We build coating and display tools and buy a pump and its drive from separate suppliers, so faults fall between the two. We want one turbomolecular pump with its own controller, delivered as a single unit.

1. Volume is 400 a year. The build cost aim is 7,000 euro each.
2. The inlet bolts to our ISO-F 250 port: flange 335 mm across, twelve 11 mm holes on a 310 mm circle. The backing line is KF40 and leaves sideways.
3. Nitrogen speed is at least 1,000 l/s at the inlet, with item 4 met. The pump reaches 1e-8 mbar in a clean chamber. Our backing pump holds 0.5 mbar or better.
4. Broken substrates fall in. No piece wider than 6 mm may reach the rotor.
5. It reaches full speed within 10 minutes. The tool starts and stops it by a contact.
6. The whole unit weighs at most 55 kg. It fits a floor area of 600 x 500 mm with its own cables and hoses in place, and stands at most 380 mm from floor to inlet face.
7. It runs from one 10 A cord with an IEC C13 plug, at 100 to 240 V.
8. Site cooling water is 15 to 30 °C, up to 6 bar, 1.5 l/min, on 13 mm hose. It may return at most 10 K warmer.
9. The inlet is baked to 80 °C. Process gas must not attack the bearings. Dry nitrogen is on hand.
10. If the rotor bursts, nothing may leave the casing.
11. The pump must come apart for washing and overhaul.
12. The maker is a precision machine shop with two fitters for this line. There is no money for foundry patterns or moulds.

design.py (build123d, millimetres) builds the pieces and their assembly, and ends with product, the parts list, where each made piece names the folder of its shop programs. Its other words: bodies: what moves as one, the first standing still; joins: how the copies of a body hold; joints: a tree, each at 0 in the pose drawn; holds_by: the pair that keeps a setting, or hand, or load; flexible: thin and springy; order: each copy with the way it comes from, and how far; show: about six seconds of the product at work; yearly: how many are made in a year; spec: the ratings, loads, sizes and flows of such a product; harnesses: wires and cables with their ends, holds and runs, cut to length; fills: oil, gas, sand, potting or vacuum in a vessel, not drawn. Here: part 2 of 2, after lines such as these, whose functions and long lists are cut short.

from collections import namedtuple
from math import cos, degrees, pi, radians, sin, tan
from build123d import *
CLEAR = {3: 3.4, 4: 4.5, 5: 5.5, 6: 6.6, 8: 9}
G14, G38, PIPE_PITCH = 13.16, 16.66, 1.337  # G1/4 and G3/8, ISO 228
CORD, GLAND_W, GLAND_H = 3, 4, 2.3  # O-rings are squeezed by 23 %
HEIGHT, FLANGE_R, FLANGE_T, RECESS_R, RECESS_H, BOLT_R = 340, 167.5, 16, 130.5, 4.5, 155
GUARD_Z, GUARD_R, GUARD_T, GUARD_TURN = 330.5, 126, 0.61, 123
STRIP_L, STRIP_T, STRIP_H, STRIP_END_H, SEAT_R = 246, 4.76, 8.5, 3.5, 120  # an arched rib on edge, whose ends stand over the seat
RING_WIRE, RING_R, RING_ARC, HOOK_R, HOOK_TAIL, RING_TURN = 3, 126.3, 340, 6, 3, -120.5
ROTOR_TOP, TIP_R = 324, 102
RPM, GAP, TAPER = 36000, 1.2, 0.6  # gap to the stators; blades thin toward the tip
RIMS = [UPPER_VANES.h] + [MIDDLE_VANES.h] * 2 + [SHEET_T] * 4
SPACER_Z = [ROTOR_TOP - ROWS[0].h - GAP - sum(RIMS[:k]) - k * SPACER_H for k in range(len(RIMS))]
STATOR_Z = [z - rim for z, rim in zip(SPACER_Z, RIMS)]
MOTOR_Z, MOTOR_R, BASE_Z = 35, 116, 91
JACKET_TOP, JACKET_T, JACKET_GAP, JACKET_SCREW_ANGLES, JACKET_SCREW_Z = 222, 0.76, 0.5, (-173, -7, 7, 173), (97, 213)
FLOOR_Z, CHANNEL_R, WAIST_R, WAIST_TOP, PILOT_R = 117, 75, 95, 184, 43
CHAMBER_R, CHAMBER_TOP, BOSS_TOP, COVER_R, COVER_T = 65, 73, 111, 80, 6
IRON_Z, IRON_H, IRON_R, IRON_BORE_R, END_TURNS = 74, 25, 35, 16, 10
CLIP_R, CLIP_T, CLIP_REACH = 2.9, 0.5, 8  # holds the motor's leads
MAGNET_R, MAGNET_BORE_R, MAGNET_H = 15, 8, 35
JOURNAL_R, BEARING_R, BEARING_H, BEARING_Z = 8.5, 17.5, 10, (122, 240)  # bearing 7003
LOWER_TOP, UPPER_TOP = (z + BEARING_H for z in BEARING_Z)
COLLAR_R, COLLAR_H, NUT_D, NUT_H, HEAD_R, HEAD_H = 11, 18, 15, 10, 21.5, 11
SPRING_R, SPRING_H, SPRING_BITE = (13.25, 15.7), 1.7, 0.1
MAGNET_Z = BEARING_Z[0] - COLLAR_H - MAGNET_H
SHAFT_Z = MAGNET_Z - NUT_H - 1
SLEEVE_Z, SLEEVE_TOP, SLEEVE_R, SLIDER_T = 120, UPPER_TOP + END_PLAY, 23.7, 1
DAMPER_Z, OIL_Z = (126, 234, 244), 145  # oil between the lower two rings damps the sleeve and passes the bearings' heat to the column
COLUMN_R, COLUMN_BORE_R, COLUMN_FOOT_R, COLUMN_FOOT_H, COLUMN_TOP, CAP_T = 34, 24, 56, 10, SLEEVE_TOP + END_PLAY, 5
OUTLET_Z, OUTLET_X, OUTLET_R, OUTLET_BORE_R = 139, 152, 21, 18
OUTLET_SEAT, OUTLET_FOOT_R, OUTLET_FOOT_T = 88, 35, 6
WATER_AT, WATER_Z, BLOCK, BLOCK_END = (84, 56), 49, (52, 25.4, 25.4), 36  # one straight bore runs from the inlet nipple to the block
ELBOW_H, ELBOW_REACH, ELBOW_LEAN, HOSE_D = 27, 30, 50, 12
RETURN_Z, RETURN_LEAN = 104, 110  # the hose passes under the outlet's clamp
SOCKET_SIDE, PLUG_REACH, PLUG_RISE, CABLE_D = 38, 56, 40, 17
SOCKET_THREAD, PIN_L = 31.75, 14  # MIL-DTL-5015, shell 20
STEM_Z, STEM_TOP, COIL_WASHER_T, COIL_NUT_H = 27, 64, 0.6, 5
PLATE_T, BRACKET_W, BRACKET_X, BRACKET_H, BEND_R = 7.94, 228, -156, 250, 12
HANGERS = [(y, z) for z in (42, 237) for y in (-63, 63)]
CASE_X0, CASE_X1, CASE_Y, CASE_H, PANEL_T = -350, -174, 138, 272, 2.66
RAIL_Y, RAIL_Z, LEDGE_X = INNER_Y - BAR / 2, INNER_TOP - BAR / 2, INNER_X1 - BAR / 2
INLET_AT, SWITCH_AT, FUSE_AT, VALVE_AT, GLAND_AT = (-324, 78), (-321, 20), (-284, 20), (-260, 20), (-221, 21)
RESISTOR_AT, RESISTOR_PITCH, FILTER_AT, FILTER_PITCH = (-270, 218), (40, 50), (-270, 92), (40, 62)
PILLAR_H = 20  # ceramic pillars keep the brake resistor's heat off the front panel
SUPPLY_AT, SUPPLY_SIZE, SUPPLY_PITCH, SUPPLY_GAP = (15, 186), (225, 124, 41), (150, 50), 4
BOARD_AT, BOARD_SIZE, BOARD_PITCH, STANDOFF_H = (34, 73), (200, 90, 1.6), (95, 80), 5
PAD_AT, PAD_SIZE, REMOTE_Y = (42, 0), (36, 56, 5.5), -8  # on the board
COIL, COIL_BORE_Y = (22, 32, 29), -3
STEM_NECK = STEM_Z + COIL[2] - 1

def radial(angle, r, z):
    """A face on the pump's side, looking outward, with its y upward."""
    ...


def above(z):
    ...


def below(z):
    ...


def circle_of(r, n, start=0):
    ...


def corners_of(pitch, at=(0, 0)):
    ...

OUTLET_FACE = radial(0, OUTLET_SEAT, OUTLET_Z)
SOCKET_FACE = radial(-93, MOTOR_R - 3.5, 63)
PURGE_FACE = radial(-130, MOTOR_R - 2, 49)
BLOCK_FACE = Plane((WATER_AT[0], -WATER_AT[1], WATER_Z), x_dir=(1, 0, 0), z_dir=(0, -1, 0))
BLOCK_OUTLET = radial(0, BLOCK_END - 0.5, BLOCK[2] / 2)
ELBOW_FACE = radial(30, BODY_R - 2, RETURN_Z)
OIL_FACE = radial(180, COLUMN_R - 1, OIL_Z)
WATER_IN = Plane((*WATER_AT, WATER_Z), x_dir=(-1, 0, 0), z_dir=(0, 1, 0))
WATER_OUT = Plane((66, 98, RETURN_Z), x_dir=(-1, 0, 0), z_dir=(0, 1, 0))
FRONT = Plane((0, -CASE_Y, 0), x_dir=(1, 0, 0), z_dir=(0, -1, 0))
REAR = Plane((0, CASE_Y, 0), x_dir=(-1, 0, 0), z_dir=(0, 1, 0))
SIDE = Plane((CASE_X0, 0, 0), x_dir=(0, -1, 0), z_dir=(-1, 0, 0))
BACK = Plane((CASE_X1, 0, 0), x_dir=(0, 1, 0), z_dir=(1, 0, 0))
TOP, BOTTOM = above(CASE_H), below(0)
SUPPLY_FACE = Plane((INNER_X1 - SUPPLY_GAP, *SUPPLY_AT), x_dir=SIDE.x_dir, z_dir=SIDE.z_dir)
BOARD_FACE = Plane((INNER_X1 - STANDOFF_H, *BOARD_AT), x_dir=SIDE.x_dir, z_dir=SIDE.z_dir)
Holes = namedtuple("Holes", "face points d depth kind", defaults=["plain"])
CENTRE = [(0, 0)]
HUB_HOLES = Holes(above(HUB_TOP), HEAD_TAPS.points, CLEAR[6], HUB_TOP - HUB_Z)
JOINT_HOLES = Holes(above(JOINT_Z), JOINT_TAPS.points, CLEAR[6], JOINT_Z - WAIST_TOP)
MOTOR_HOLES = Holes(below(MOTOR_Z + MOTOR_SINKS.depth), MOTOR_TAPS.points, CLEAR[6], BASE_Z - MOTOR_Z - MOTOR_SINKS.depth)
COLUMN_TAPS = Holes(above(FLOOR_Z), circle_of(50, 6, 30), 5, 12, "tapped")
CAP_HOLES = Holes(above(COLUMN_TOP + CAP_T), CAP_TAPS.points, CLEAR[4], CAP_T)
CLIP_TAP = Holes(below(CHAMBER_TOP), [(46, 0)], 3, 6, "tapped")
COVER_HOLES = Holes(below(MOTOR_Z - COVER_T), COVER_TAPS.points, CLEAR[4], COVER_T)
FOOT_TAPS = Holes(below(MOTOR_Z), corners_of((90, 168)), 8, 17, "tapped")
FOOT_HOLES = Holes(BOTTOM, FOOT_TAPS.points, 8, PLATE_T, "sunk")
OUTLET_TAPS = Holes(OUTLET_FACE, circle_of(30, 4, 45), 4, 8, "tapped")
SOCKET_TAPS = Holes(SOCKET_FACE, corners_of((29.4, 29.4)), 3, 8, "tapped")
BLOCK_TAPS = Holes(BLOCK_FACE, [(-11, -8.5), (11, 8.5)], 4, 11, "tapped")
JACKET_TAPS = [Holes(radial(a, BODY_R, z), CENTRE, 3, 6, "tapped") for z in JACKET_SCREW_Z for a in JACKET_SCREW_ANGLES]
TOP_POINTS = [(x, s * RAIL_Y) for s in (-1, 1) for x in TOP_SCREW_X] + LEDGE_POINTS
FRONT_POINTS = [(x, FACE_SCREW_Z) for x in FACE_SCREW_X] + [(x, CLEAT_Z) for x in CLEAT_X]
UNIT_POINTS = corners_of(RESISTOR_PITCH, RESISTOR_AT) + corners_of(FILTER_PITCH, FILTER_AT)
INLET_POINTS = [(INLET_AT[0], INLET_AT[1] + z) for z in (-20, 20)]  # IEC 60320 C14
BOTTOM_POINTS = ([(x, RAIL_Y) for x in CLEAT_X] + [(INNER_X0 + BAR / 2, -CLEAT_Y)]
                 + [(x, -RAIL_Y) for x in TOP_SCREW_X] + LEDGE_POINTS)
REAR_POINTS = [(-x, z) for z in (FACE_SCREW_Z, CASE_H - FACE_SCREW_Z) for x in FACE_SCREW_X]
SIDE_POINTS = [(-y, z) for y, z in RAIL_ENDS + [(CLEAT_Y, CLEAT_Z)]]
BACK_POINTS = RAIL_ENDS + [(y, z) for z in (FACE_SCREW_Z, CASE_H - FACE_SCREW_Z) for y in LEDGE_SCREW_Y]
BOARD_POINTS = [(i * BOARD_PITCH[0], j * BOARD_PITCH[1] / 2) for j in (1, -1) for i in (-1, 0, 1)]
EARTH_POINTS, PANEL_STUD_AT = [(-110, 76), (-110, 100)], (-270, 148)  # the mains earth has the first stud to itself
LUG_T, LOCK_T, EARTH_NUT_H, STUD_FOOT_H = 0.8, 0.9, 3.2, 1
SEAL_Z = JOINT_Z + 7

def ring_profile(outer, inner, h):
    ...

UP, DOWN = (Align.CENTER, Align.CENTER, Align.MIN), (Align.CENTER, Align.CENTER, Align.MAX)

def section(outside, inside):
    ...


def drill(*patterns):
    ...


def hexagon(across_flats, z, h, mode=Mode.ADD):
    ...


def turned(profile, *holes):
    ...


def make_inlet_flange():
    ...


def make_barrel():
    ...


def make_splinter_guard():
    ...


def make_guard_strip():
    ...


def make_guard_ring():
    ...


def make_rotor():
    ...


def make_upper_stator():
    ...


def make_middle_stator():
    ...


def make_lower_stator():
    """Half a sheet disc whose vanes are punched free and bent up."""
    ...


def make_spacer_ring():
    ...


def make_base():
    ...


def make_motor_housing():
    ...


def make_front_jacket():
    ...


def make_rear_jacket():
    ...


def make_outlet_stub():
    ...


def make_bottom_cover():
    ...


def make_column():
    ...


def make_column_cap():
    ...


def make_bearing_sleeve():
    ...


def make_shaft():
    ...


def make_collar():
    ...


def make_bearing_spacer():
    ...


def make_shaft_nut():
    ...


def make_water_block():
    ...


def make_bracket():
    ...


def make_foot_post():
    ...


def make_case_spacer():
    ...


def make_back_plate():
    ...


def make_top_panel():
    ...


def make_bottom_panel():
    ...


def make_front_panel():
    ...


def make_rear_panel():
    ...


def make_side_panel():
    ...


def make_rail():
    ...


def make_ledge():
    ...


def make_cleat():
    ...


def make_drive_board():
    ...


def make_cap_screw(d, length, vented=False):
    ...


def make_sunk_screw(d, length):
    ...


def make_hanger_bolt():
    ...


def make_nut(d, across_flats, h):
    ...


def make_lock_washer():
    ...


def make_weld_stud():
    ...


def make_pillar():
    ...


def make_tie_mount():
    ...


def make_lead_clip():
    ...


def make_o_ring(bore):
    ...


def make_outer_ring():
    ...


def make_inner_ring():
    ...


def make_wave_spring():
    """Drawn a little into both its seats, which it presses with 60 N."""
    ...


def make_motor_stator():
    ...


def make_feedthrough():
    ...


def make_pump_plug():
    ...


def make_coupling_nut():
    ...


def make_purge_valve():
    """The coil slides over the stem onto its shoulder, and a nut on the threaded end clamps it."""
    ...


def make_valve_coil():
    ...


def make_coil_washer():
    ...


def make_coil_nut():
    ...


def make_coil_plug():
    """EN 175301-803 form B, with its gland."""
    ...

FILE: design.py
def make_elbow():
    with BuildPart() as elbow:
        Cylinder(G14 / 2, 7, align=DOWN)
        hexagon(17, 0, 7)
        Cylinder(7, ELBOW_H, align=UP)
        with Locations(Location((0, 0, ELBOW_H), (-90, 0, 0))):
            Box(16, 16, 18)
            with Locations((0, 0, ELBOW_REACH)):
                Cylinder(8, 3, align=DOWN)
                with Locations((0, 0, -3)):
                    Cylinder(9.5, ELBOW_REACH - 12, align=DOWN)
                Cylinder(HOSE_D / 2, 18, align=DOWN, mode=Mode.SUBTRACT)
                Cylinder(4.5, ELBOW_REACH + 4.5, align=DOWN, mode=Mode.SUBTRACT)
        drill(Holes(below(-7), CENTRE, 8, ELBOW_H + 7))
    return elbow.part


def make_hose_nipple():
    barbs = [p for z in range(10, 35, 5) for p in ((6.3, z), (7.15, z))]
    with BuildPart() as nipple:
        revolve(section([(G38 / 2, -8), (G38 / 2, 7), (6.3, 7), *barbs, (6.3, 35)], [(0, -8), (0, 35)]), Axis.Z)
        hexagon(19, 0, 7)
        Hole(5)
    return nipple.part


def make_mains_inlet():
    with BuildPart() as inlet:
        with BuildSketch() as flange:
            Polygon((0, -28), (12, -15), (12, 15), (0, 28), (-12, 15), (-12, -15), align=None)
            fillet(flange.vertices(), 6)
        extrude(amount=3)
        with BuildSketch():
            RectangleRounded(19.6, 27.1, 2.3)
        extrude(amount=-16)
        with BuildSketch(above(3)):
            Polygon((8.3, -12.3), (8.3, 12.3), (-3.3, 12.3), (-8.3, 7.3), (-8.3, -7.3), (-3.3, -12.3), align=None)
        extrude(amount=-16.5, mode=Mode.SUBTRACT)
        with Locations((2, -7, -16), (2, 7, -16), (-2, 0, -16)):
            Box(4, 2, 17.5, align=UP)
            Box(6.3, 0.8, 8, align=DOWN)
        with Locations((0, -20), (0, 20)):
            Hole(CLEAR[3] / 2)
    return inlet.part


def make_cord_clip():
    """A wire bail on two lugs, which keeps the mains cord in."""
    with BuildPart() as clip:
        with BuildLine() as path:
            FilletPolyline((4, 20, 0.2), (4, 20, 6), (10, 10, 37), (-6, 10, 37), (-6, -10, 37), (10, -10, 37), (4, -20, 6), (4, -20, 0.2), radius=2)
        with BuildSketch(above(0.2)), Locations((4, 20)):
            Circle(0.8)
        sweep(path=path.wire())
        with Locations((1.2, -20), (1.2, 20)):
            Box(8.4, 6, 0.8, align=UP)
        drill(Holes(above(0.8), [(0, -20), (0, 20)], CLEAR[3], 0.8))
    return clip.part


def make_switch_housing():
    with BuildPart() as housing:
        Box(31, 25, 2.2, align=UP)
        Box(28.2, 21.7, 17, align=DOWN)
        with BuildSketch(Plane.XZ):  # snap wedges
            Polygon((14.05, -2.2), (14.05, -11), (14.9, -3.6), align=None)
            mirror(about=Plane.YZ)
        extrude(amount=5, both=True)
        with Locations((0, 0, -5.6)):
            Box(26.2, 20.3, 10, align=UP, mode=Mode.SUBTRACT)
        with Locations((0, 0, 1.1)):
            Cylinder(0.65, 21.2, rotation=(90, 0, 0), mode=Mode.SUBTRACT)
        with Locations((0, 0, -17)), GridLocations(10, 11, 2, 2):
            Box(0.8, 6.3, 9, align=DOWN)
    return housing.part


def make_switch_rocker():
    with BuildPart() as rocker:
        with BuildSketch(Plane.XZ):
            Circle(12.9)
            Polygon((-13, -2), (13, -2), (13, 5.5), (0, 3.5), (-13, 5.5), align=None, mode=Mode.INTERSECT)
        extrude(amount=10, both=True)
        Cylinder(0.6, 21.1, rotation=(90, 0, 0))
    return rocker.part


def make_fuse_holder():
    with BuildPart() as holder:
        revolve(section([(5.5, -32), (5.5, -12), (6, -12), (6, 0), (8, 0), (8, 3), (6, 3), (6, 7)], [(0, -32), (0, 7)]), Axis.Z)
        with Locations((0, 0, 7)):
            Box(9, 1.2, 3, mode=Mode.SUBTRACT)
        with Locations((0, -4, -32), (0, 4, -32)):
            Box(4.8, 0.8, 8, align=DOWN)
    return holder.part


def make_valve_socket():
    return turned(([(8, -15), (8, 0), (10, 0), (10, 4)], [(0, -15), (0, -5), (6, -5), (6, 4)]))


def make_valve_plug():
    return turned(([(6, -4), (6, 4), (9.5, 4), (9.5, 14), (8, 15), (5, 28)], [(0, -4), (0, 28)]))


def make_cable_gland():
    with BuildPart() as gland:
        revolve(section([(12.5, -8), (12.5, 17), (14, 17), (13, 24), (10, 27)], [(0, -8), (0, 27)]), Axis.Z)
        hexagon(29, 0, 6.5)
        hexagon(29, 7.5, 10)
        Hole(CABLE_D / 2)
    return gland.part


def panel_unit(pitch, body, hole):
    """A metal-cased unit on a foot with four holes."""
    Box(pitch[0] + 10, pitch[1] + 10, 4, align=UP)
    Box(*body, align=UP)
    drill(Holes(above(4), corners_of(pitch), hole, 4))


def make_mains_filter():
    with BuildPart() as unit:
        panel_unit(FILTER_PITCH, (46, 50, 30), 3)
        with Locations((0, 0, 30)), Locations(*corners_of((14, 36)), (18, 18)):
            Box(6.3, 0.8, 8, align=UP)
    return unit.part


def make_brake_resistor():
    with BuildPart() as unit:
        panel_unit(RESISTOR_PITCH, (28, 60, 40), CLEAR[3])
        with Locations(*[(0, 0, z) for z in range(9, 40, 6)]):
            Box(70, 38, 1.5)  # fins
        with Locations((0, -20, 40)), GridLocations(14, 0, 2, 1):
            Box(6.3, 0.8, 8, align=UP)
    return unit.part


def make_power_supply():
    length, width, height = SUPPLY_SIZE
    with BuildPart() as supply:
        Box(length, width, 26, align=UP)
        with Locations((-8.5, 0)):
            Box(length - 17, width, height, align=UP)
        with Locations((length / 2 - 8, 0, 26)), GridLocations(0, 12, 1, 9):
            Cylinder(3.3, 2.5, align=UP)
        with Locations((25, 0, height)), GridLocations(10, 0, 11, 1):
            Box(4, 100, 2, mode=Mode.SUBTRACT)  # vents
        drill(Holes(above(height), [(-74, 0)], 60, 1), Holes(below(0), corners_of(SUPPLY_PITCH), 4, 5))
    return supply.part


def make_standoff():
    with BuildPart() as standoff:
        hexagon(5.5, 0, STANDOFF_H)
        Cylinder(1.5, 6, align=DOWN)
        drill(Holes(above(STANDOFF_H), CENTRE, 3, 4))
    return standoff.part


def make_gap_pad():
    with BuildPart() as pad:
        Box(*PAD_SIZE, align=UP)
    return pad.part


# ---- Assembly

def on(face, points=CENTRE, lift=0, flip=False):
    """Places on a face; flipped, they look the other way."""
    return [face.location * Pos(x, y, lift) * Rot(180 * flip, 0, 0) for x, y in points]


def in_holes(holes, lift=0, flip=False):
    return on(holes.face, holes.points, lift, flip)


def point(place, x=0, y=0, z=0):
    return [round(v, 2) for v in (place * Pos(x, y, z)).position]


def way(place, x=0, y=0, z=0):
    return [round(v, 5) for v in (place * Pos(x, y, z)).position - place.position]


OUTLET, SOCKET, PURGE, WATER_BLOCK, SUPPLY, BOARD = (f.location for f in (OUTLET_FACE, SOCKET_FACE, PURGE_FACE, BLOCK_FACE, SUPPLY_FACE, BOARD_FACE))
INLET, SWITCH, FUSE, VALVE, GLAND = on(FRONT, (INLET_AT, SWITCH_AT, FUSE_AT, VALVE_AT, GLAND_AT))
RESISTOR, FILTER = on(FRONT, [RESISTOR_AT], -PANEL_T - PILLAR_H) + on(FRONT, [FILTER_AT], -PANEL_T)
RESISTOR, FILTER = RESISTOR * Rot(0, 180, 0), FILTER * Rot(0, 180, 0)
EARTH_SEATS = on(BACK, EARTH_POINTS, -PLATE_T - LOCK_T - EARTH_NUT_H, True) + on(FRONT, [PANEL_STUD_AT], -PANEL_T - STUD_FOOT_H, True)
LUG_TOPS = [seat * Pos(0, 0, lugs * LUG_T) for seat, lugs in zip(EARTH_SEATS, (1, 3, 2))]
TIE_MOUNTS = on(FRONT, [(-226, 85), (-246, 172)], -PANEL_T, True) + on(BOTTOM, [(-255, 80)], -PANEL_T, True) + on(SUPPLY_FACE, [(85, -38)], SUPPLY_SIZE[2])
LEAD_CLIP, = in_holes(CLIP_TAP)
BEHIND = Pos(0, 0, -PANEL_T) * Rot(180, 0, 0)
ELBOWS = [WATER_BLOCK * BLOCK_OUTLET.location * Rot(0, 0, -90 - ELBOW_LEAN), ELBOW_FACE.location * Rot(0, 0, RETURN_LEAN)]
BEARINGS = [Pos(0, 0, LOWER_TOP) * Rot(180, 0, 0), Pos(0, 0, BEARING_Z[1])]
LOOSE_COIL = Pos(-132, -208, 24) * Rot(50, -20, 0)
PANELS = {"bottom": (BOTTOM, BOTTOM_POINTS), "front": (FRONT, FRONT_POINTS),
          "rear": (REAR, REAR_POINTS), "top": (TOP, TOP_POINTS), "side": (SIDE, SIDE_POINTS)}


def halves(levels):
    return [Pos(0, 0, z) * Rot(0, 0, turn) for z in levels for turn in (0, 180)]


if __name__ == "__main__":
    assembly = Compound(children=[
        Location() * make_base(),  # Base-1
        Location() * make_motor_housing(),  # Motor housing-1
        Location() * make_bottom_cover(),  # Bottom cover-1
        Location() * make_barrel(),  # Barrel-1
        Location() * make_inlet_flange(),  # Inlet flange-1
        Location() * make_front_jacket(),  # Front jacket-1
        Location() * make_rear_jacket(),  # Rear jacket-1
        Pos(0, 0, GUARD_Z) * Rot(0, 0, GUARD_TURN) * make_splinter_guard(),  # Splinter guard-1
        Pos(0, 0, GUARD_Z + GUARD_T) * Rot(0, 0, GUARD_TURN) * Pos(0, STRIP_T / 2) * Rot(90, 0, 0) * make_guard_strip(),  # Guard strip-1
        Pos(0, 0, GUARD_Z + GUARD_T + RING_WIRE / 2) * Rot(0, 0, RING_TURN) * make_guard_ring(),  # Guard ring-1
        OUTLET * make_outlet_stub(),  # Outlet stub-1
        *halves(STATOR_Z[:1]) * make_upper_stator(),  # Upper stator
        *halves(STATOR_Z[1:3]) * make_middle_stator(),  # Middle stator
        *halves(STATOR_Z[3:]) * make_lower_stator(),  # Lower stator
        *[Pos(0, 0, z) for z in SPACER_Z] * make_spacer_ring(),  # Spacer ring
        Location() * make_rotor(),  # Rotor-1
        Location() * make_shaft(),  # Shaft-1
        *in_holes(HUB_HOLES) * make_cap_screw(6, 30),  # Rotor screw
        Pos(0, 0, LOWER_TOP) * make_bearing_spacer(),  # Bearing spacer-1
        Pos(0, 0, BEARING_Z[0] - COLLAR_H) * make_collar(),  # Collar-1
        below(MAGNET_Z).location * make_shaft_nut(),  # Shaft nut-1
        *BEARINGS * make_inner_ring(),  # Bearing inner ring
        *BEARINGS * make_outer_ring(),  # Bearing outer ring
        Pos(0, 0, LOWER_TOP - SPRING_BITE) * make_wave_spring(),  # Wave spring-1
        Location() * make_bearing_sleeve(),  # Bearing sleeve-1
        Pos(0, 0, SLEEVE_Z - SLIDER_T) * turned(ring_profile(23.5, 20, SLIDER_T)),  # Sleeve washer-1
        OIL_FACE.location * make_cap_screw(5, 6),  # Oil screw-1
        Location() * make_column(),  # Column-1
        Location() * make_column_cap(),  # Column cap-1
        Pos(0, 0, IRON_Z) * make_motor_stator(),  # Motor stator-1
        LEAD_CLIP * make_lead_clip(),  # Lead clip-1
        LEAD_CLIP * Pos(0, 0, 2 * CLIP_T) * make_cap_screw(3, 6, vented=True),  # Clip screw-1
        Pos(0, 0, MAGNET_Z) * turned(ring_profile(MAGNET_R, MAGNET_BORE_R, MAGNET_H)),  # Motor armature-1
        *[Pos(0, 0, z) for z in DAMPER_Z] * make_o_ring(43),  # Damping O-ring
        Pos(0, 0, SEAL_Z) * make_o_ring(231),  # Housing O-ring-1
        Pos(0, 0, BASE_Z + GLAND_H / 2) * make_o_ring(2 * PILOT_R),  # Motor O-ring-1
        Pos(0, 0, MOTOR_Z + GLAND_H / 2) * make_o_ring(2 * CHAMBER_R),  # Cover O-ring-1
        OUTLET * Pos(0, 0, -GLAND_H / 2) * make_o_ring(2 * OUTLET_R),  # Outlet O-ring-1
        SOCKET * Pos(0, 0, -GLAND_H / 2) * make_o_ring(20),  # Feedthrough O-ring-1
        WATER_BLOCK * Pos(0, 0, -GLAND_H / 2) * make_o_ring(15),  # Water O-ring-1
        SOCKET * make_feedthrough(),  # Feedthrough-1
        SOCKET * make_pump_plug(),  # Pump plug-1
        SOCKET * make_coupling_nut(),  # Coupling nut-1
        PURGE * make_purge_valve(),  # Purge valve-1
        PURGE * Pos(0, 0, STEM_NECK) * make_coil_nut(),  # Coil nut-1
        WATER_BLOCK * make_water_block(),  # Water block-1
        *ELBOWS * make_elbow(),  # Elbow
        *[WATER_IN.location, WATER_OUT.location] * make_hose_nipple(),  # Hose nipple
        *in_holes(JOINT_HOLES, -JOINT_HOLES.depth, True) * make_cap_screw(6, 25),  # Housing screw
        *in_holes(MOTOR_HOLES) * make_cap_screw(6, 40),  # Motor screw
        *in_holes(COLUMN_TAPS, COLUMN_FOOT_H) * make_cap_screw(5, 20, vented=True),  # Column screw
        *in_holes(CAP_HOLES) * make_cap_screw(4, 12, vented=True),  # Cap screw
        *(in_holes(COVER_HOLES) + in_holes(OUTLET_TAPS, OUTLET_FOOT_T)) * make_cap_screw(4, 12),  # Cover screw
        *in_holes(BLOCK_TAPS, BLOCK[2]) * make_cap_screw(4, 35),  # Block screw
        *in_holes(SOCKET_TAPS, 3) * make_cap_screw(3, 10),  # Feedthrough screw
        *[p for taps in JACKET_TAPS for p in in_holes(taps, JACKET_T)] * make_cap_screw(3, 6),  # Jacket screw
        Location() * make_bracket(),  # Bracket-1
        *in_holes(FOOT_TAPS) * make_foot_post(),  # Foot post
        *in_holes(FOOT_HOLES) * make_sunk_screw(8, 50),  # Foot screw
        *on(BACK, HANGERS) * make_case_spacer(),  # Case spacer
        *on(Plane.YZ, HANGERS, BRACKET_X + PLATE_T) * turned(ring_profile(8, 4.2, 1.6)),  # Washer
        *on(Plane.YZ, HANGERS, BRACKET_X + PLATE_T + 1.6) * make_hanger_bolt(),  # Hanger bolt
        BACK.location * make_back_plate(),  # Back plate-1
        FRONT.location * make_front_panel(),  # Front panel-1
        REAR.location * make_rear_panel(),  # Rear panel-1
        SIDE.location * make_side_panel(),  # Side panel-1
        TOP.location * make_top_panel(),  # Top panel-1
        BOTTOM.location * make_bottom_panel(),  # Bottom panel-1
        *(on(TOP, [(0, -RAIL_Y), (0, RAIL_Y)], -PANEL_T) + on(BOTTOM, [(0, -RAIL_Y)], -PANEL_T)) * make_rail(),  # Rail
        *[p for face in (TOP, BOTTOM) for p in on(face, [(LEDGE_X, 0)], -PANEL_T)] * make_ledge(),  # Ledge
        *[Pos(x, -y, PANEL_T) * Rot(0, 0, turn) for (x, y), turn in zip(BOTTOM_POINTS, (0, 0, -90))] * make_cleat(),  # Cleat
        *[p for face, points in PANELS.values() for p in on(face, points)] * make_sunk_screw(3, 10),  # Panel screw
        *on(FRONT, UNIT_POINTS) * make_sunk_screw(3, 8),  # Unit screw
        *on(BACK, BACK_POINTS) * make_sunk_screw(3, 16),  # Frame screw
        *on(BACK, corners_of(SUPPLY_PITCH, SUPPLY_AT)) * make_sunk_screw(4, 16),  # Supply screw
        *on(SUPPLY_FACE, corners_of(SUPPLY_PITCH), -SUPPLY_GAP) * turned(ring_profile(4, 2.15, SUPPLY_GAP)),  # Supply spacer
        *on(BACK, EARTH_POINTS) * make_sunk_screw(4, 20),  # Earth stud
        EARTH_SEATS[2] * Pos(0, 0, -STUD_FOOT_H) * make_weld_stud(),  # Panel earth stud-1
        *(on(BACK, EARTH_POINTS, -PLATE_T, True) + LUG_TOPS) * make_lock_washer(),  # Earth washer
        *[p * Pos(0, 0, LOCK_T) for p in on(BACK, EARTH_POINTS, -PLATE_T, True) + LUG_TOPS] * make_nut(4, 7, EARTH_NUT_H),  # Earth nut
        *TIE_MOUNTS * make_tie_mount(),  # Tie mount
        SUPPLY * make_power_supply(),  # Power supply-1
        BOARD * make_drive_board(),  # Drive board-1
        BOARD * Pos(*PAD_AT, -STANDOFF_H) * make_gap_pad(),  # Thermal pad-1
        *on(BOARD_FACE, BOARD_POINTS, -STANDOFF_H) * make_standoff(),  # Standoff
        *on(BOARD_FACE, BOARD_POINTS, BOARD_SIZE[2]) * make_cap_screw(3, 5),  # Board screw
        RESISTOR * make_brake_resistor(),  # Brake resistor-1
        *on(FRONT, UNIT_POINTS[:4], -PANEL_T, True) * make_pillar(),  # Resistor pillar
        *on(FRONT, UNIT_POINTS[:4], -PANEL_T - PILLAR_H - 4, True) * make_cap_screw(3, 10),  # Resistor screw
        FILTER * make_mains_filter(),  # Mains filter-1
        INLET * make_mains_inlet(),  # Mains inlet-1
        INLET * Pos(0, 0, 3) * make_cord_clip(),  # Cord clip-1
        *on(FRONT, INLET_POINTS, 3.8) * make_cap_screw(3, 10),  # Inlet screw
        *on(FRONT, INLET_POINTS, -PANEL_T, True) * make_nut(3, 5.5, 2.4),  # Inlet nut
        SWITCH * make_switch_housing(),  # Mains switch-1
        SWITCH * Pos(0, 0, 1.1) * Rot(0, -8, 0) * make_switch_rocker(),  # Switch rocker-1
        FUSE * make_fuse_holder(),  # Fuse holder-1
        FUSE * BEHIND * make_nut(12, 14, 3),  # Fuse nut-1
        VALVE * make_valve_socket(),  # Valve socket-1
        VALVE * BEHIND * make_nut(16, 19, 3),  # Socket nut-1
        VALVE * make_valve_plug(),  # Valve plug-1
        GLAND * make_cable_gland(),  # Cable gland-1
        GLAND * BEHIND * make_nut(25, 30, 3.5),  # Gland nut-1
        LOOSE_COIL * make_valve_coil(),  # Valve coil-1
        LOOSE_COIL * Pos(0, COIL_BORE_Y, COIL[2] / 2) * make_coil_washer(),  # Coil washer-1
        LOOSE_COIL * make_coil_plug(),  # Coil plug-1
    ])


def made(name, material, finish, **more):
    return {name: {"folder": name.lower().replace(" ", "_"), "material": material, "finish": finish, **more}}


def bought(what, material, finish, grams, *threads):
    return {"bought": what, "material": material, "finish": finish, "grams": grams, "threads": list(threads)}


def thread(male, d, pitch, z0, z1, at=(0, 0)):
    return {"male": male, "d": d, "pitch": pitch, "from": [*at, z0], "to": [*at, z1]}


def o_ring(bore):
    return {"bought": f"ORING {bore}x{CORD}", "material": "rubber FKM", "finish": "black rubber"}


def stainless(standard):
    return {"bought": standard, "material": "stainless steel 304", "finish": "stainless steel"}


def copies(name, last, first=1):
    return [f"{name}-{k}" for k in range(first, last + 1)]


def put(names, direction, travel=30):
    return {"put": [names] if isinstance(names, str) else names, "from": list(direction), "travel": travel}


def panel_screws(key):
    keys = [k for k, (face, points) in PANELS.items() for _ in points]
    return put([f"Panel screw-{n}" for n, k in enumerate(keys, 1) if k == key], PANELS[key][0].z_dir, 15)


def stack_steps():
    names = copies("Upper stator", 2) + copies("Middle stator", 4) + copies("Lower stator", 8)
    return [step for k in reversed(range(len(RIMS)))
            for step in (put(names[2 * k], (0, 1, 0), 120), put(names[2 * k + 1], (0, -1, 0), 120), put(f"Spacer ring-{k + 1}", OVER, 130))]


OVER, UNDER, OUTSIDE, INSIDE = (0, 0, 1), (0, 0, -1), FRONT.z_dir, REAR.z_dir
ALUMINIUM, SHEET, STEEL, GREY = "aluminium 6061-T6", "aluminium 5052-H32", "stainless steel 304L", "#535a58 paint"
BEARING = "hybrid ceramic angular contact bearing 7003, 17 x 35 x 10, 15 deg, P4, shielded, vacuum grease, 45000 rpm"
ROCKER = "snap-in mains switch with raised rocker, two poles, 250 V 16 A"
PLUG = "circular elbow plug MIL-DTL-5015, shell 20, 6 pins, 13 A"
SOLENOID = "solenoid valve coil 22 mm, 12 V 3 W, with plug EN 175301-803 B"
FUSE_HOLDER = "panel fuse holder 5 x 20, 250 V, with fuse T 10 A"
M12_SOCKET = "panel socket M12 with solder cups, 4 poles, 60 V 4 A"
CABLE_GLAND = "black EMC gland M25 x 1.5 for screened cable of 17 mm"


# ---- Wiring

def end(copy, by, place, at, out=(0, 0, 1), **more):
    return {"on": copy, "by": by, "at": point(place, *at), "out": way(place, *out), **more}


def tab(copy, place, x, y, z, width=6.3):
    return end(copy, f"spade {width}", place, (x, y, z), (0, 0, z / abs(z)))


def terminal(k):
    """The supply's screws, from below: live, neutral, earth, three minus, three plus."""
    return end("Power supply-1", "ring M4", SUPPLY, (SUPPLY_SIZE[0] / 2 - 8, 12 * (k - 5), 26), (1, 0, 0), row=way(SUPPLY, z=1))


def earth(stud, k, *out):
    """The lug that is k-th from below on an earth stud; its y points down."""
    seat = EARTH_SEATS[stud]
    return end([*copies("Earth stud", 2), "Panel earth stud-1"][stud], "ring M4", seat, (0, 0, k * LUG_T), out, row=way(seat, z=1))


def tie(k, *along):
    return {"tie": {"tie": f"Tie mount-{k}", "at": point(TIE_MOUNTS[k - 1], z=8.5), "along": list(along)}}


def on_board(ref):
    return {"board": "Drive board-1", "ref": ref}


def harness(name, a, b, run, after="Rear panel-1", **more):
    return {"name": name, "after": after, "ends": {"a": a, "b": b}, "runs": [["a", *run, "b"]], **more}


def mains_wire(net, pin=1):
    colour = {"L": "brown", "N": "blue", "P": "green-yellow"}[net[0]]
    return [net, f"a.{pin}", f"b.{pin}", f"1.5 mm2 {colour}", 0 if net[0] == "P" else 7]


def mains_lead(name, net, a, b, *run, **more):
    return harness(name, a, b, run, wires=[mains_wire(net)], **more)


def bundle(name, a, b, run, wires, cover="sleeve", **more):
    """A sleeve is a second insulation, and keeps a wire that comes loose beside its mate."""
    return {**harness(name, a, b, run, wires=wires, **more), "runs": [{"via": ["a", *run, "b"], "cover": cover}]}


def pair(a, b):
    return {**a, "at": [(u + v) / 2 for u, v in zip(a["at"], b["at"])], "pins": {"1": a["at"], "2": b["at"]}}


CORES = [("U", "black", 8), ("V", "brown", 8), ("W", "grey", 8), ("NTC", "white", 0.001), ("GND", "violet", 0.001)]
HARNESSES = [
    mains_lead("Inlet live", "L", tab("Mains inlet-1", INLET, 2, -7, -20), tab("Fuse holder-1", FUSE, 0, 4, -36, 4.8), 95, [-303, -70, 50]),
    mains_lead("Fused live", "L1", tab("Fuse holder-1", FUSE, 0, -4, -36, 4.8), tab("Mains switch-1", SWITCH, -5, -5.5, -22), 90, [-305, -66, 11]),
    mains_lead("Inlet neutral", "N", tab("Mains inlet-1", INLET, 2, 7, -20), tab("Mains switch-1", SWITCH, -5, 5.5, -22), 100, [-335, -80, 55]),
    bundle("Switched mains", pair(*[tab("Mains switch-1", SWITCH, 5, y, -22) for y in (-5.5, 5.5)]),
           pair(*[tab("Mains filter-1", FILTER, x, -18, 34) for x in (-7, 7)]), [145, [-295, -45, 38]], [mains_wire("L2"), mains_wire("N2", 2)]),
    bundle("Filtered mains", pair(*[tab("Mains filter-1", FILTER, x, 18, 34) for x in (-7, 7)]), pair(terminal(1), terminal(2)),
           [140, [-262, -62, 132], [-240, -112, 144]], [mains_wire("L3"), mains_wire("N3", 2)]),
    mains_lead("Inlet earth", "PE", tab("Mains inlet-1", INLET, -2, 0, -20), earth(0, 0, -1, 0), 185, [-305, -66, 90], [-245, -74, 92], "tie", 46,
               holds=tie(1, 1, 0, 0)),
    mains_lead("Supply earth", "PE", earth(1, 0, 0, -1), terminal(3), 75, [-197, -116, 148]),
    mains_lead("Link earth", "PE", earth(1, 1, 0.7, -0.7), terminal(4), 105, [-190, -104, 150], [-198, -116, 172]),  # earths the 48 V circuit
    mains_lead("Panel earth", "PE", earth(1, 2, -0.7, -0.7), earth(2, 0, 1, 0), 90, [-225, -129, 128]),
    mains_lead("Filter earth", "PE", earth(2, 1, -1, 0), tab("Mains filter-1", FILTER, 18, 18, 34), 105, [-302, -115, 142], [-298, -76, 122]),
    bundle("DC link", pair(terminal(6), terminal(7)), on_board("J1"), [62, "tie", 130, [-232, -95, 122]],
           [["GND", "a.1", "b.1", "2.5 mm2 black", 12.5], ["+48V_IN", "a.2", "b.2", "2.5 mm2 red", 12.5]], holds=tie(2, 0, 0, -1)),
    harness("Brake", pair(*[tab("Brake resistor-1", RESISTOR, x, -20, 44) for x in (-7, 7)]), on_board("J3"), [80, "tie", 85], holds=tie(4, 0, 0, -1),
            wires=[["+48V", "a.1", "b.1", "1.5 mm2 red silicone", 1], ["BRAKE", "a.2", "b.2", "1.5 mm2 white silicone", 1]]),
    bundle("Valve outlet", on_board("J5"), end("Valve socket-1", "solder", VALVE, (0, 0, -15), (0, 0, -1),
                                               pins={"4": point(VALVE, -2.5, 0, -15), "3": point(VALVE, 2.5, 0, -15)}), [90, "tie", 46],
           [["COIL", "a.1", "b.4", "AWG24 red", 0.25], ["VALVE", "a.2", "b.3", "AWG24 black", 0.25]], holds=tie(3, 0, -1, 0)),
    harness("Valve lead", end("Valve socket-1", "M12 4", VALVE, (0, 0, 28), drawn="Valve plug-1"), end("Coil plug-1", "mould", LOOSE_COIL, (0, 37, 27)),
            [215, [-252, -192, 62], [-233, -203, 100], [-190, -218, 92]], "Coil plug-1",
            cables=[{"kind": "grey 2x0.5 cable", "d": 5, "from": "a", "to": "b", "cores": [["COIL", "4", "1", "brown", 0.25], ["VALVE", "3", "2", "white", 0.25]]}]),
    {"name": "Pump cable", "after": "Rear panel-1",
     "ends": {"motor": on_board("J2"), "heat": on_board("J4"), "strip": {"by": "strip", "at": point(GLAND, z=-16), "along": list(OUTSIDE)},
              "pump": end("Feedthrough-1", "M23 6", SOCKET, (0, PLUG_RISE, PLUG_REACH), (0, 1, 0), drawn="Pump plug-1", after="Pump plug-1", amps=13)},
     "holds": {"gland": {"by": "Cable gland-1", "at": point(GLAND, z=10), "along": list(OUTSIDE)}},
     "runs": [["motor", 85, "strip"], ["heat", 90, "strip"],
              ["strip", 26, "gland", 575, [-207, -205, 42], [-200, -240, 92], [-192, -260, 151], [-171, -265, 205], [-118, -240, 256],
               [-50, -200, 228], [-21, -182, 182], "pump"]],
     "wires": [[net, f"motor.{k}" if k < 4 else f"heat.{k - 3}", f"strip.{k}", f"{1.5 if k < 4 else 0.25} mm2 {colour}", amps]
               for k, (net, colour, amps) in enumerate(CORES, 1)],
     "cables": [{"kind": "white 3x1.5+2x0.25 screened flex cable", "d": CABLE_D, "from": "strip", "to": "pump",
                 "cores": [[net, str(k), str(k), colour + " 0.25 mm2" * (k > 3), amps] for k, (net, colour, amps) in enumerate(CORES, 1)]}]},
    # The leads reach out through the port to be soldered, and their slack is then clipped to the chamber's roof, clear of the shaft
    bundle("Motor leads", end("Motor stator-1", "lead", radial(70, IRON_R - 3, IRON_Z - 7).location, (0, 0, 0), pitch=2.6),
           end("Feedthrough-1", "solder", SOCKET, (0, 0, -PIN_L), (0, 0, -1),
               pins={str(k): point(SOCKET, *at, -PIN_L) for k, at in enumerate(circle_of(4.5, 5), 1)}),
           [90, [38, 42, 60], "clip", 135, [42, -32, 60], [8, -46, 60], [-4, -72, 63]],
           [[net, f"a.{k}", f"b.{k}", f"AWG{16 if k < 4 else 24} {colour} PTFE", amps] for k, (net, colour, amps) in enumerate(CORES, 1)],
           "twisted", after="Motor stator-1",
           holds={"clip": {"by": "Lead clip-1", "at": point(LEAD_CLIP, CLIP_REACH, 0, CLIP_R), "along": [0, -1, 0], "after": "Lead clip-1"}}),
    harness("Water hose", *[end(f"Elbow-{k}", "fitting", place, (0, ELBOW_REACH - 18, ELBOW_H), (0, 1, 0)) for k, place in enumerate(ELBOWS, 1)],
            [139], "Elbow-2", cables=[{"kind": "blue PU hose 12x9", "d": HOSE_D, "from": "a", "to": "b"}]),
]

product = {
    "name": "Turbomolecular pump DN 250 with frequency converter",
    "yearly": 400,
    "pieces": {
        **made("Inlet flange", STEEL, "stainless steel"),
        **made("Barrel", STEEL, "stainless steel"),
        **made("Splinter guard", "stainless steel 304", "stainless steel"),
        **made("Guard strip", "stainless steel 304", "stainless steel"),
        **made("Guard ring", "stainless spring steel 301", "stainless steel", flexible=True),
        **made("Rotor", "aluminium 7075-T6", "aluminium"),
        **made("Upper stator", ALUMINIUM, "aluminium"),
        **made("Middle stator", ALUMINIUM, "aluminium"),
        **made("Lower stator", SHEET, "aluminium"),
        **made("Spacer ring", ALUMINIUM, "aluminium"),
        **made("Base", ALUMINIUM, "aluminium"),
        **made("Motor housing", ALUMINIUM, "aluminium"),
        **made("Bottom cover", ALUMINIUM, "aluminium"),
        **made("Front jacket", SHEET, GREY),
        **made("Rear jacket", SHEET, GREY),
        **made("Outlet stub", STEEL, "stainless steel"),
        **made("Column", ALUMINIUM, "aluminium"),
        **made("Column cap", ALUMINIUM, "aluminium"),
        **made("Bearing sleeve", "alloy steel 42CrMo4", "ground steel"),
        **made("Shaft", "alloy steel 42CrMo4", "ground steel", threads=[thread(True, NUT_D, 1, SHAFT_Z, MAGNET_Z + 1)]),
        **made("Collar", "alloy steel 42CrMo4", "bright steel"),
        **made("Bearing spacer", "alloy steel 42CrMo4", "bright steel"),
        **made("Shaft nut", "stainless steel 304", "stainless steel", threads=[thread(False, NUT_D, 1, 0, NUT_H)]),
        **made("Water block", ALUMINIUM, "black anodised"),
        **made("Bracket", "stainless steel 304", "stainless steel"),
        **made("Foot post", ALUMINIUM, "aluminium"),
        **made("Case spacer", ALUMINIUM, "black anodised"),
        **made("Back plate", ALUMINIUM, "aluminium"),
        **made("Front panel", SHEET, GREY),
        **made("Rear panel", SHEET, GREY),
        **made("Side panel", SHEET, GREY),
        **made("Top panel", SHEET, GREY),
        **made("Bottom panel", SHEET, GREY),
        **made("Rail", ALUMINIUM, "aluminium"),
        **made("Ledge", ALUMINIUM, "aluminium"),
        **made("Cleat", ALUMINIUM, "aluminium"),
        **made("Drive board", "FR4", "green"),
        "Bearing outer ring": bought(BEARING, "bearing steel 100Cr6", "ground steel", 18),
        "Bearing inner ring": bought(BEARING, "bearing steel 100Cr6", "ground steel", 18),
        "Wave spring": {**bought("wave spring washer for bearing 6201, 31.4 x 26.5 x 0.4, 3 high when free, 60 N", "spring steel", "bright steel", 0.9), "flexible": True},
        "Sleeve washer": bought("PTFE washer 40 x 47 x 1", "PTFE", "white plastic", 1),
        "Oil screw": bought("sealing screw M5 x 6, socket head with FKM ring", "stainless steel 304", "stainless steel", 3, thread(True, 5, 0.8, 0, -6)),
        "Motor stator": bought("potted brushless motor stator 70 x 25, 2 poles, 48 V 450 W, 36000 rpm, with thermistor", "laminated silicon steel", "copper", 720),
        "Lead clip": bought("plain stainless P-clip for a bundle of 4.8, 8 wide, hole M3", "stainless steel 304", "stainless steel", 1),
        "Motor armature": bought("sleeved SmCo magnet motor armature 30 x 35, bore 16, 2 poles", "steel", "ground steel", 140),
        "Damping O-ring": o_ring(43),
        "Housing O-ring": o_ring(231),
        "Motor O-ring": o_ring(2 * PILOT_R),
        "Cover O-ring": o_ring(2 * CHAMBER_R),
        "Outlet O-ring": o_ring(2 * OUTLET_R),
        "Feedthrough O-ring": o_ring(20),
        "Water O-ring": o_ring(15),
        "Feedthrough": bought("hermetic flange receptacle MIL-DTL-5015, shell 20, 6 pins, 13 A", "stainless steel 304", "#4a4a3a paint", 80,
                              thread(True, SOCKET_THREAD, 1.411, 8, 22)),
        "Pump plug": bought(PLUG, "PA6", "black plastic", 90),
        "Coupling nut": bought(PLUG, "aluminium", "#4a4a3a paint", 12, thread(False, SOCKET_THREAD, 1.411, 14, 25)),
        "Purge valve": bought("purge and vent valve G1/4, 2/2, closed at rest, 36 sccm orifice, with filter and seal", "stainless steel 304", "blackened steel", 110,
                              thread(True, G14, PIPE_PITCH, 0, -8), thread(True, 8, 0.75, STEM_NECK, STEM_TOP)),
        "Coil nut": bought("knurled coil nut M8 x 0.75, 13 x 5", "stainless steel 304", "stainless steel", 3, thread(False, 8, 0.75, 0, COIL_NUT_H)),
        "Valve coil": bought(SOLENOID, "PA6", "black plastic", 55),
        "Coil washer": bought(SOLENOID, "spring steel", "zinc steel", 0.6),
        "Coil plug": bought(SOLENOID, "PA6", "#5c5850 plastic", 20),
        "Elbow": bought("metal push-in swivel elbow G1/4, 12 mm tube, with seal, 16 bar", "brass", "nickel", 65, thread(True, G14, PIPE_PITCH, 0, -7)),
        "Hose nipple": bought("hose barb fitting G3/8, hose 13 mm, straight, with gasket", "stainless steel 304", "stainless steel", 36,
                              thread(True, G38, PIPE_PITCH, 0, -8)),
        "Power supply": bought("enclosed power supply 100-240 V to 48 V 600 W, with fan, 225 x 124 x 41", "aluminium", "aluminium", 980,
                               *[thread(False, 4, 0.7, 0, 5, at) for at in corners_of(SUPPLY_PITCH)]),
        "Mains filter": bought("chassis mains filter 250 V 10 A, 6.3 mm tabs", "steel", "tin", 140,
                               *[thread(False, 3, 0.5, 0, 4, at) for at in corners_of(FILTER_PITCH)]),
        "Brake resistor": bought("finned aluminium brake resistor 56 ohm, 50 W in free air, 6.3 mm tabs", "aluminium", "aluminium", 220),
        "Resistor pillar": bought("steatite pillar 10 x 20, tapped M3 at both ends", "steatite", "white ceramic", 4,
                                  thread(False, 3, 0.5, 0, 7), thread(False, 3, 0.5, PILLAR_H, PILLAR_H - 7)),
        "Supply spacer": bought("aluminium round spacer M4 x 4, plain, outside 8", "aluminium", "aluminium", 0.4),

        "Tie mount": bought("self-adhesive cable tie mount 19 x 19", "PA6", "white plastic", 1),
        "Panel earth stud": bought("weld stud M4 x 10, ISO 13918 PT, AlMg3", SHEET, "aluminium", 0.4, thread(True, 4, 0.7, 2, 10)),
        "Earth washer": bought("serrated lock washer M4, DIN 6798 A, 4.3 x 8", "stainless steel 304", "stainless steel", 0.2),
        "Mains inlet": bought("mains inlet IEC 60320 C14 with oval flange, 250 V 10 A, push-on tabs", "PA6", "black plastic", 12),
        "Cord clip": bought("wire retaining clip for a C14 inlet", "stainless steel 304", "stainless steel", 3),
        "Mains switch": bought(ROCKER, "PA6", "black plastic", 11),
        "Switch rocker": bought(ROCKER, "PC", "#55553c plastic", 4),
        "Fuse holder": bought(FUSE_HOLDER, "PA6", "black plastic", 8, thread(True, 12, 1, 0, -12)),
        "Fuse nut": bought(FUSE_HOLDER, "PA6", "black plastic", 1, thread(False, 12, 1, 0, 3)),
        "Valve socket": bought(M12_SOCKET, "brass", "nickel", 20, thread(True, 16, 1.5, 0, -15), thread(False, 12, 1, -5, 4)),
        "Socket nut": bought(M12_SOCKET, "brass", "nickel", 3, thread(False, 16, 1.5, 0, 3)),
        "Valve plug": bought("moulded cable plug M12 A, 4 pins, short", "PA6", "grey plastic", 12, thread(True, 12, 1, 4, -4)),
        "Cable gland": bought(CABLE_GLAND, "brass", "blackened steel", 73, thread(True, 25, 1.5, 0, -8)),
        "Gland nut": bought(CABLE_GLAND, "brass", "nickel", 7, thread(False, 25, 1.5, 0, 3.5)),
        "Thermal pad": bought("thermal gap pad 36 x 56 x 5.5, 3 W/mK", "silicone", "grey rubber", 25),
        "Standoff": bought("male-female hexagon standoff M3 x 5 + 6, 5.5 across flats, brass", "brass", "brass", 1.2,
                           thread(True, 3, 0.5, 0, -6), thread(False, 3, 0.5, STANDOFF_H, 1)),
        "Housing screw": stainless("ISO4762 M6x25"),
        "Motor screw": stainless("ISO4762 M6x40"),
        "Column screw": stainless("ISO4762 M5x20 vented"),
        "Cap screw": stainless("ISO4762 M4x12 vented"),
        "Clip screw": stainless("ISO4762 M3x6 vented"),
        "Rotor screw": stainless("ISO4762 M6x30"),
        "Cover screw": stainless("ISO4762 M4x12"),  # on bottom cover and outlet
        "Block screw": stainless("ISO4762 M4x35"),
        "Feedthrough screw": stainless("ISO4762 M3x10"),
        "Jacket screw": stainless("ISO4762 M3x6"),
        "Foot screw": stainless("ISO10642 M8x50"),
        "Hanger bolt": stainless("ISO4017 M8x35"),
        "Washer": stainless("ISO7089 M8"),
        "Panel screw": stainless("ISO10642 M3x10"),
        "Unit screw": stainless("ISO10642 M3x8"),
        "Frame screw": stainless("ISO10642 M3x16"),
        "Supply screw": stainless("ISO10642 M4x16"),
        "Resistor screw": stainless("ISO4762 M3x10"),
        "Earth stud": stainless("ISO10642 M4x20"),
        "Earth nut": stainless("ISO4032 M4"),
        "Board screw": stainless("ISO4762 M3x5"),
        "Inlet screw": stainless("ISO4762 M3x10"),
        "Inlet nut": stainless("ISO4032 M3"),
    },
    "bodies": {
        "frame": ["Base-1"],  # with the bearing sleeve, which can float 0.3 on its O-rings
        "rotor": ["Rotor-1", "Shaft-1", "Motor armature-1", "Bearing spacer-1", "Collar-1", "Shaft nut-1", *copies("Rotor screw", 4),
                  *copies("Bearing inner ring", 2)],
        "rocker": ["Switch rocker-1"],
    },
    "joins": [
        ["Inlet flange-1", "Barrel-1", "weld"],  # TIG: tight inside, stitched outside; then turned to size
        ["Guard strip-1", "Splinter guard-1", "weld"],  # laser stitch welds
        ["Guard ring-1", "Inlet flange-1", "snap"],
        ["Rotor-1", "Shaft-1", "press"],  # light when cold: the four screws draw the spigot in, and carry the torque
        ["Motor armature-1", "Shaft-1", "press"],  # this and the inner rings are light fits, which the nut clamps; the rings go on at 90 C
        *[[ring, "Shaft-1", "press"] for ring in copies("Bearing inner ring", 2)],
        ["Motor stator-1", "Motor housing-1", "press"],  # shrunk in, with the housing at 120 C
        ["Panel earth stud-1", "Front panel-1", "weld"],  # by capacitor discharge, which leaves the outside unmarked
        *[[mount, under, "glue"] for mount, under in zip(copies("Tie mount", 4), ["Front panel-1"] * 2 + ["Bottom panel-1", "Power supply-1"])],
        ["Thermal pad-1", "Back plate-1", "glue"],  # sticks by its own tack, and the board squeezes it
        ["Mains switch-1", "Front panel-1", "snap"],
    ],
    "joints": [
        # The frameless motor turns it anticlockwise, seen from the inlet
        {"name": "spin", "type": "hinge", "on": "frame", "moves": "rotor", "at": [0, 0, BEARING_Z[1]], "axis": [0, 0, 1]},
        {"name": "switch", "type": "hinge", "on": "frame", "moves": "rocker", "at": point(SWITCH, z=1.1), "axis": [0, 0, 1], "range": [0, 16],
         "holds_by": ["Switch rocker-1", "Mains switch-1"]},  # the bought switch's own detent
    ],
    "fills": [{"in": "Column-1", "of": "PFPE oil", "litres": 0.004}],
    "harnesses": HARNESSES,
    "order": [
        {"group": "housing", "steps": [{"put": ["Barrel-1"]}, put("Inlet flange-1", OVER)]},
        {"group": "guard", "steps": [{"put": ["Splinter guard-1"]}, put("Guard strip-1", OVER, 10)]},
        {"group": "spindle", "steps": [
            {"put": ["Shaft-1"]},
            put("Column cap-1", UNDER, 200), put(["Bearing inner ring-2", "Bearing outer ring-2"], UNDER, 200),
            put("Bearing spacer-1", UNDER, 190), put("Bearing sleeve-1", UNDER, 200),
            put("Wave spring-1", UNDER, 80),
            put(["Bearing inner ring-1", "Bearing outer ring-1"], UNDER, 80),
            put("Collar-1", UNDER, 70), put("Motor armature-1", UNDER, 50), put("Shaft nut-1", UNDER, 15),
            *[put(ring, UNDER, 200) for ring in copies("Damping O-ring", 3)[::-1]]]},
        {"group": "cartridge", "steps": [
            {"put": ["Column-1"]}, put("Sleeve washer-1", OVER, 140), put("@spindle", OVER, 200), put(copies("Cap screw", 4), OVER),
            put("Oil screw-1", OIL_FACE.z_dir)]},  # after the oil is drawn in under vacuum
        {"group": "front", "steps": [
            {"put": ["Front panel-1"]}, put("Panel earth stud-1", INSIDE),
            put(["Mains inlet-1", "Fuse holder-1", "Valve socket-1", "Cable gland-1"], OUTSIDE, 45),
            put("Gland nut-1", INSIDE), put("Socket nut-1", INSIDE), put("Fuse nut-1", INSIDE, 45),
            put("Cord clip-1", OUTSIDE), {"put": copies("Inlet screw", 2), "path": [[0, -11, 0], [-50, 0, 0]]},
            put(copies("Inlet nut", 2), INSIDE),
            put(["Mains switch-1", "Switch rocker-1"], OUTSIDE),
            put(["Mains filter-1", *copies("Resistor pillar", 4), *copies("Tie mount", 2)], INSIDE), put(copies("Unit screw", 8), OUTSIDE),
            put("Brake resistor-1", INSIDE), put(copies("Resistor screw", 4), INSIDE, 50)]},
        {"group": "converter", "steps": [
            {"put": ["Back plate-1"]},
            put(copies("Rail", 3) + copies("Ledge", 2), SIDE.z_dir), put(copies("Frame screw", len(BACK_POINTS)), BACK.z_dir),
            put(copies("Earth stud", 2), BACK.z_dir), put(copies("Earth washer", 2), SIDE.z_dir), put(copies("Earth nut", 2), SIDE.z_dir),
            put(copies("Standoff", 6) + ["Thermal pad-1"], SIDE.z_dir), put("Drive board-1", SIDE.z_dir), put(copies("Board screw", 6), SIDE.z_dir),
            put(copies("Supply spacer", 4), SIDE.z_dir), put("Power supply-1", SIDE.z_dir, 170), put(copies("Supply screw", 4), BACK.z_dir),
            put("Bottom panel-1", UNDER), put(copies("Cleat", 3), OVER), panel_screws("bottom"),
            put("Tie mount-3", OVER), put("Tie mount-4", SIDE.z_dir),
            put("@front", OUTSIDE, 50), panel_screws("front"),
            put("Rear panel-1", INSIDE), panel_screws("rear"),
            put(copies("Earth washer", 4, 3), SIDE.z_dir, 10), put(copies("Earth nut", 4, 3), SIDE.z_dir, 10),  # over the earth lugs
            put("Earth washer-5", INSIDE, 10), put("Earth nut-5", INSIDE, 10),
            put("Top panel-1", OVER), panel_screws("top"),
            put("Side panel-1", SIDE.z_dir), panel_screws("side"),
            put(copies("Case spacer", 4), BACK.z_dir), put("Bracket-1", BACK.z_dir),
            put(copies("Washer", 4), BACK.z_dir), put(copies("Hanger bolt", 4), BACK.z_dir, 40)]},
        {"put": ["Motor housing-1"]},
        put("Motor stator-1", UNDER, 80),
        put("Feedthrough O-ring-1", SOCKET_FACE.z_dir), put("Feedthrough-1", SOCKET_FACE.z_dir, 55),
        put(copies("Feedthrough screw", 4), SOCKET_FACE.z_dir), put("Lead clip-1", UNDER, 45), put("Clip screw-1", UNDER, 45),
        put("Motor O-ring-1", OVER), put("Base-1", OVER), put(copies("Motor screw", 5), UNDER, 70),
        put("Outlet O-ring-1", OUTLET_FACE.z_dir, 50), put("Outlet stub-1", OUTLET_FACE.z_dir, 50),
        *[{"put": [f"Cover screw-{k}"], "path": [[15, 0, 0], [0, 0.4 * y, -0.6 * z], [0, 8 * y, 0]]} for k, (y, z) in enumerate(OUTLET_TAPS.points, 7)],
        put("@cartridge", OVER, 200), put(copies("Column screw", 6), OVER, 170),
        # The whole is then balanced in two planes, with grub screws in the hub's top and in the shaft nut, which are left out
        put("Rotor-1", OVER, 105), put(copies("Rotor screw", 4), OVER, 70),
        put("Cover O-ring-1", UNDER), put("Bottom cover-1", UNDER), put(copies("Cover screw", 6), UNDER),
        put("Housing O-ring-1", OVER, 130),
        *stack_steps(),
        put("@housing", OVER, 130),
        *[{"put": [f"Housing screw-{k}"], "path": [[0, 0, -27], [x, y, 0]]} for k, (x, y) in enumerate(JOINT_HOLES.points, 1)],
        put("@guard", OVER, 15), put("Guard ring-1", OVER, 15),
        put("Front jacket-1", (0, -1, 0), 140), put("Rear jacket-1", (0, 1, 0), 140),
        *[put(f"Jacket screw-{k}", taps.face.z_dir, 10) for k, taps in enumerate(JACKET_TAPS, 1)],
        put("Purge valve-1", PURGE_FACE.z_dir), put("Coil nut-1", PURGE_FACE.z_dir),
        put("Water O-ring-1", BLOCK_FACE.z_dir, 50), put("Water block-1", BLOCK_FACE.z_dir, 50), put(copies("Block screw", 2), BLOCK_FACE.z_dir, 40),
        put("Elbow-1", BLOCK_FACE.x_dir), put("Elbow-2", ELBOW_FACE.z_dir), put(copies("Hose nipple", 2), WATER_IN.z_dir),
        put(copies("Foot post", 4), UNDER), put("@converter", UNDER, 250), put(copies("Foot screw", 4), UNDER, 55),
        put(["Pump plug-1", "Coupling nut-1"], SOCKET_FACE.z_dir), put("Valve plug-1", OUTSIDE),
        put(["Valve coil-1", "Coil washer-1", "Coil plug-1"], OVER),
    ],
    "show": [{"move": {"switch": 16}, "seconds": 0.7}, {"move": {"spin": 180}, "seconds": 1.8}, {"move": {"spin": 1440}, "seconds": 3.5, "steady": True}],
    "spec": {
        "mates": [["Inlet flange-1", "ISO-F250 flange", [0, 0, HEIGHT], [0, 0, 1]], ["Outlet stub-1", "KF40 flange", [OUTLET_X, 0, OUTLET_Z], [1, 0, 0]]],
        "vacuum": ["Inlet flange-1", "Barrel-1", "Base-1", "Motor housing-1", "Bottom cover-1", "Outlet stub-1"],
        "mbar": 1e-8, "bake_c": 80, "meets": ["N2", "Ar", "He", "H2"], "rpm": RPM, "volts": 230, "watts": 600, "grams": 48400,
        "flows": [
            {"of": "nitrogen", "bar": 0, "in": [0, 75, ROTOR_TOP + 3], "out": [OUTLET_X - 5, 0, OUTLET_Z]},  # vacuum, 0.5 mbar at most
            {"of": "water", "bar": 6, "in": point(WATER_IN.location, z=30), "out": point(ELBOWS[0], 0, 10, ELBOW_H), "bore": 7},
            {"of": "water", "bar": 6, "in": point(ELBOWS[1], 0, 10, ELBOW_H), "out": point(WATER_OUT.location, z=30), "bore": 7}],
    },
}
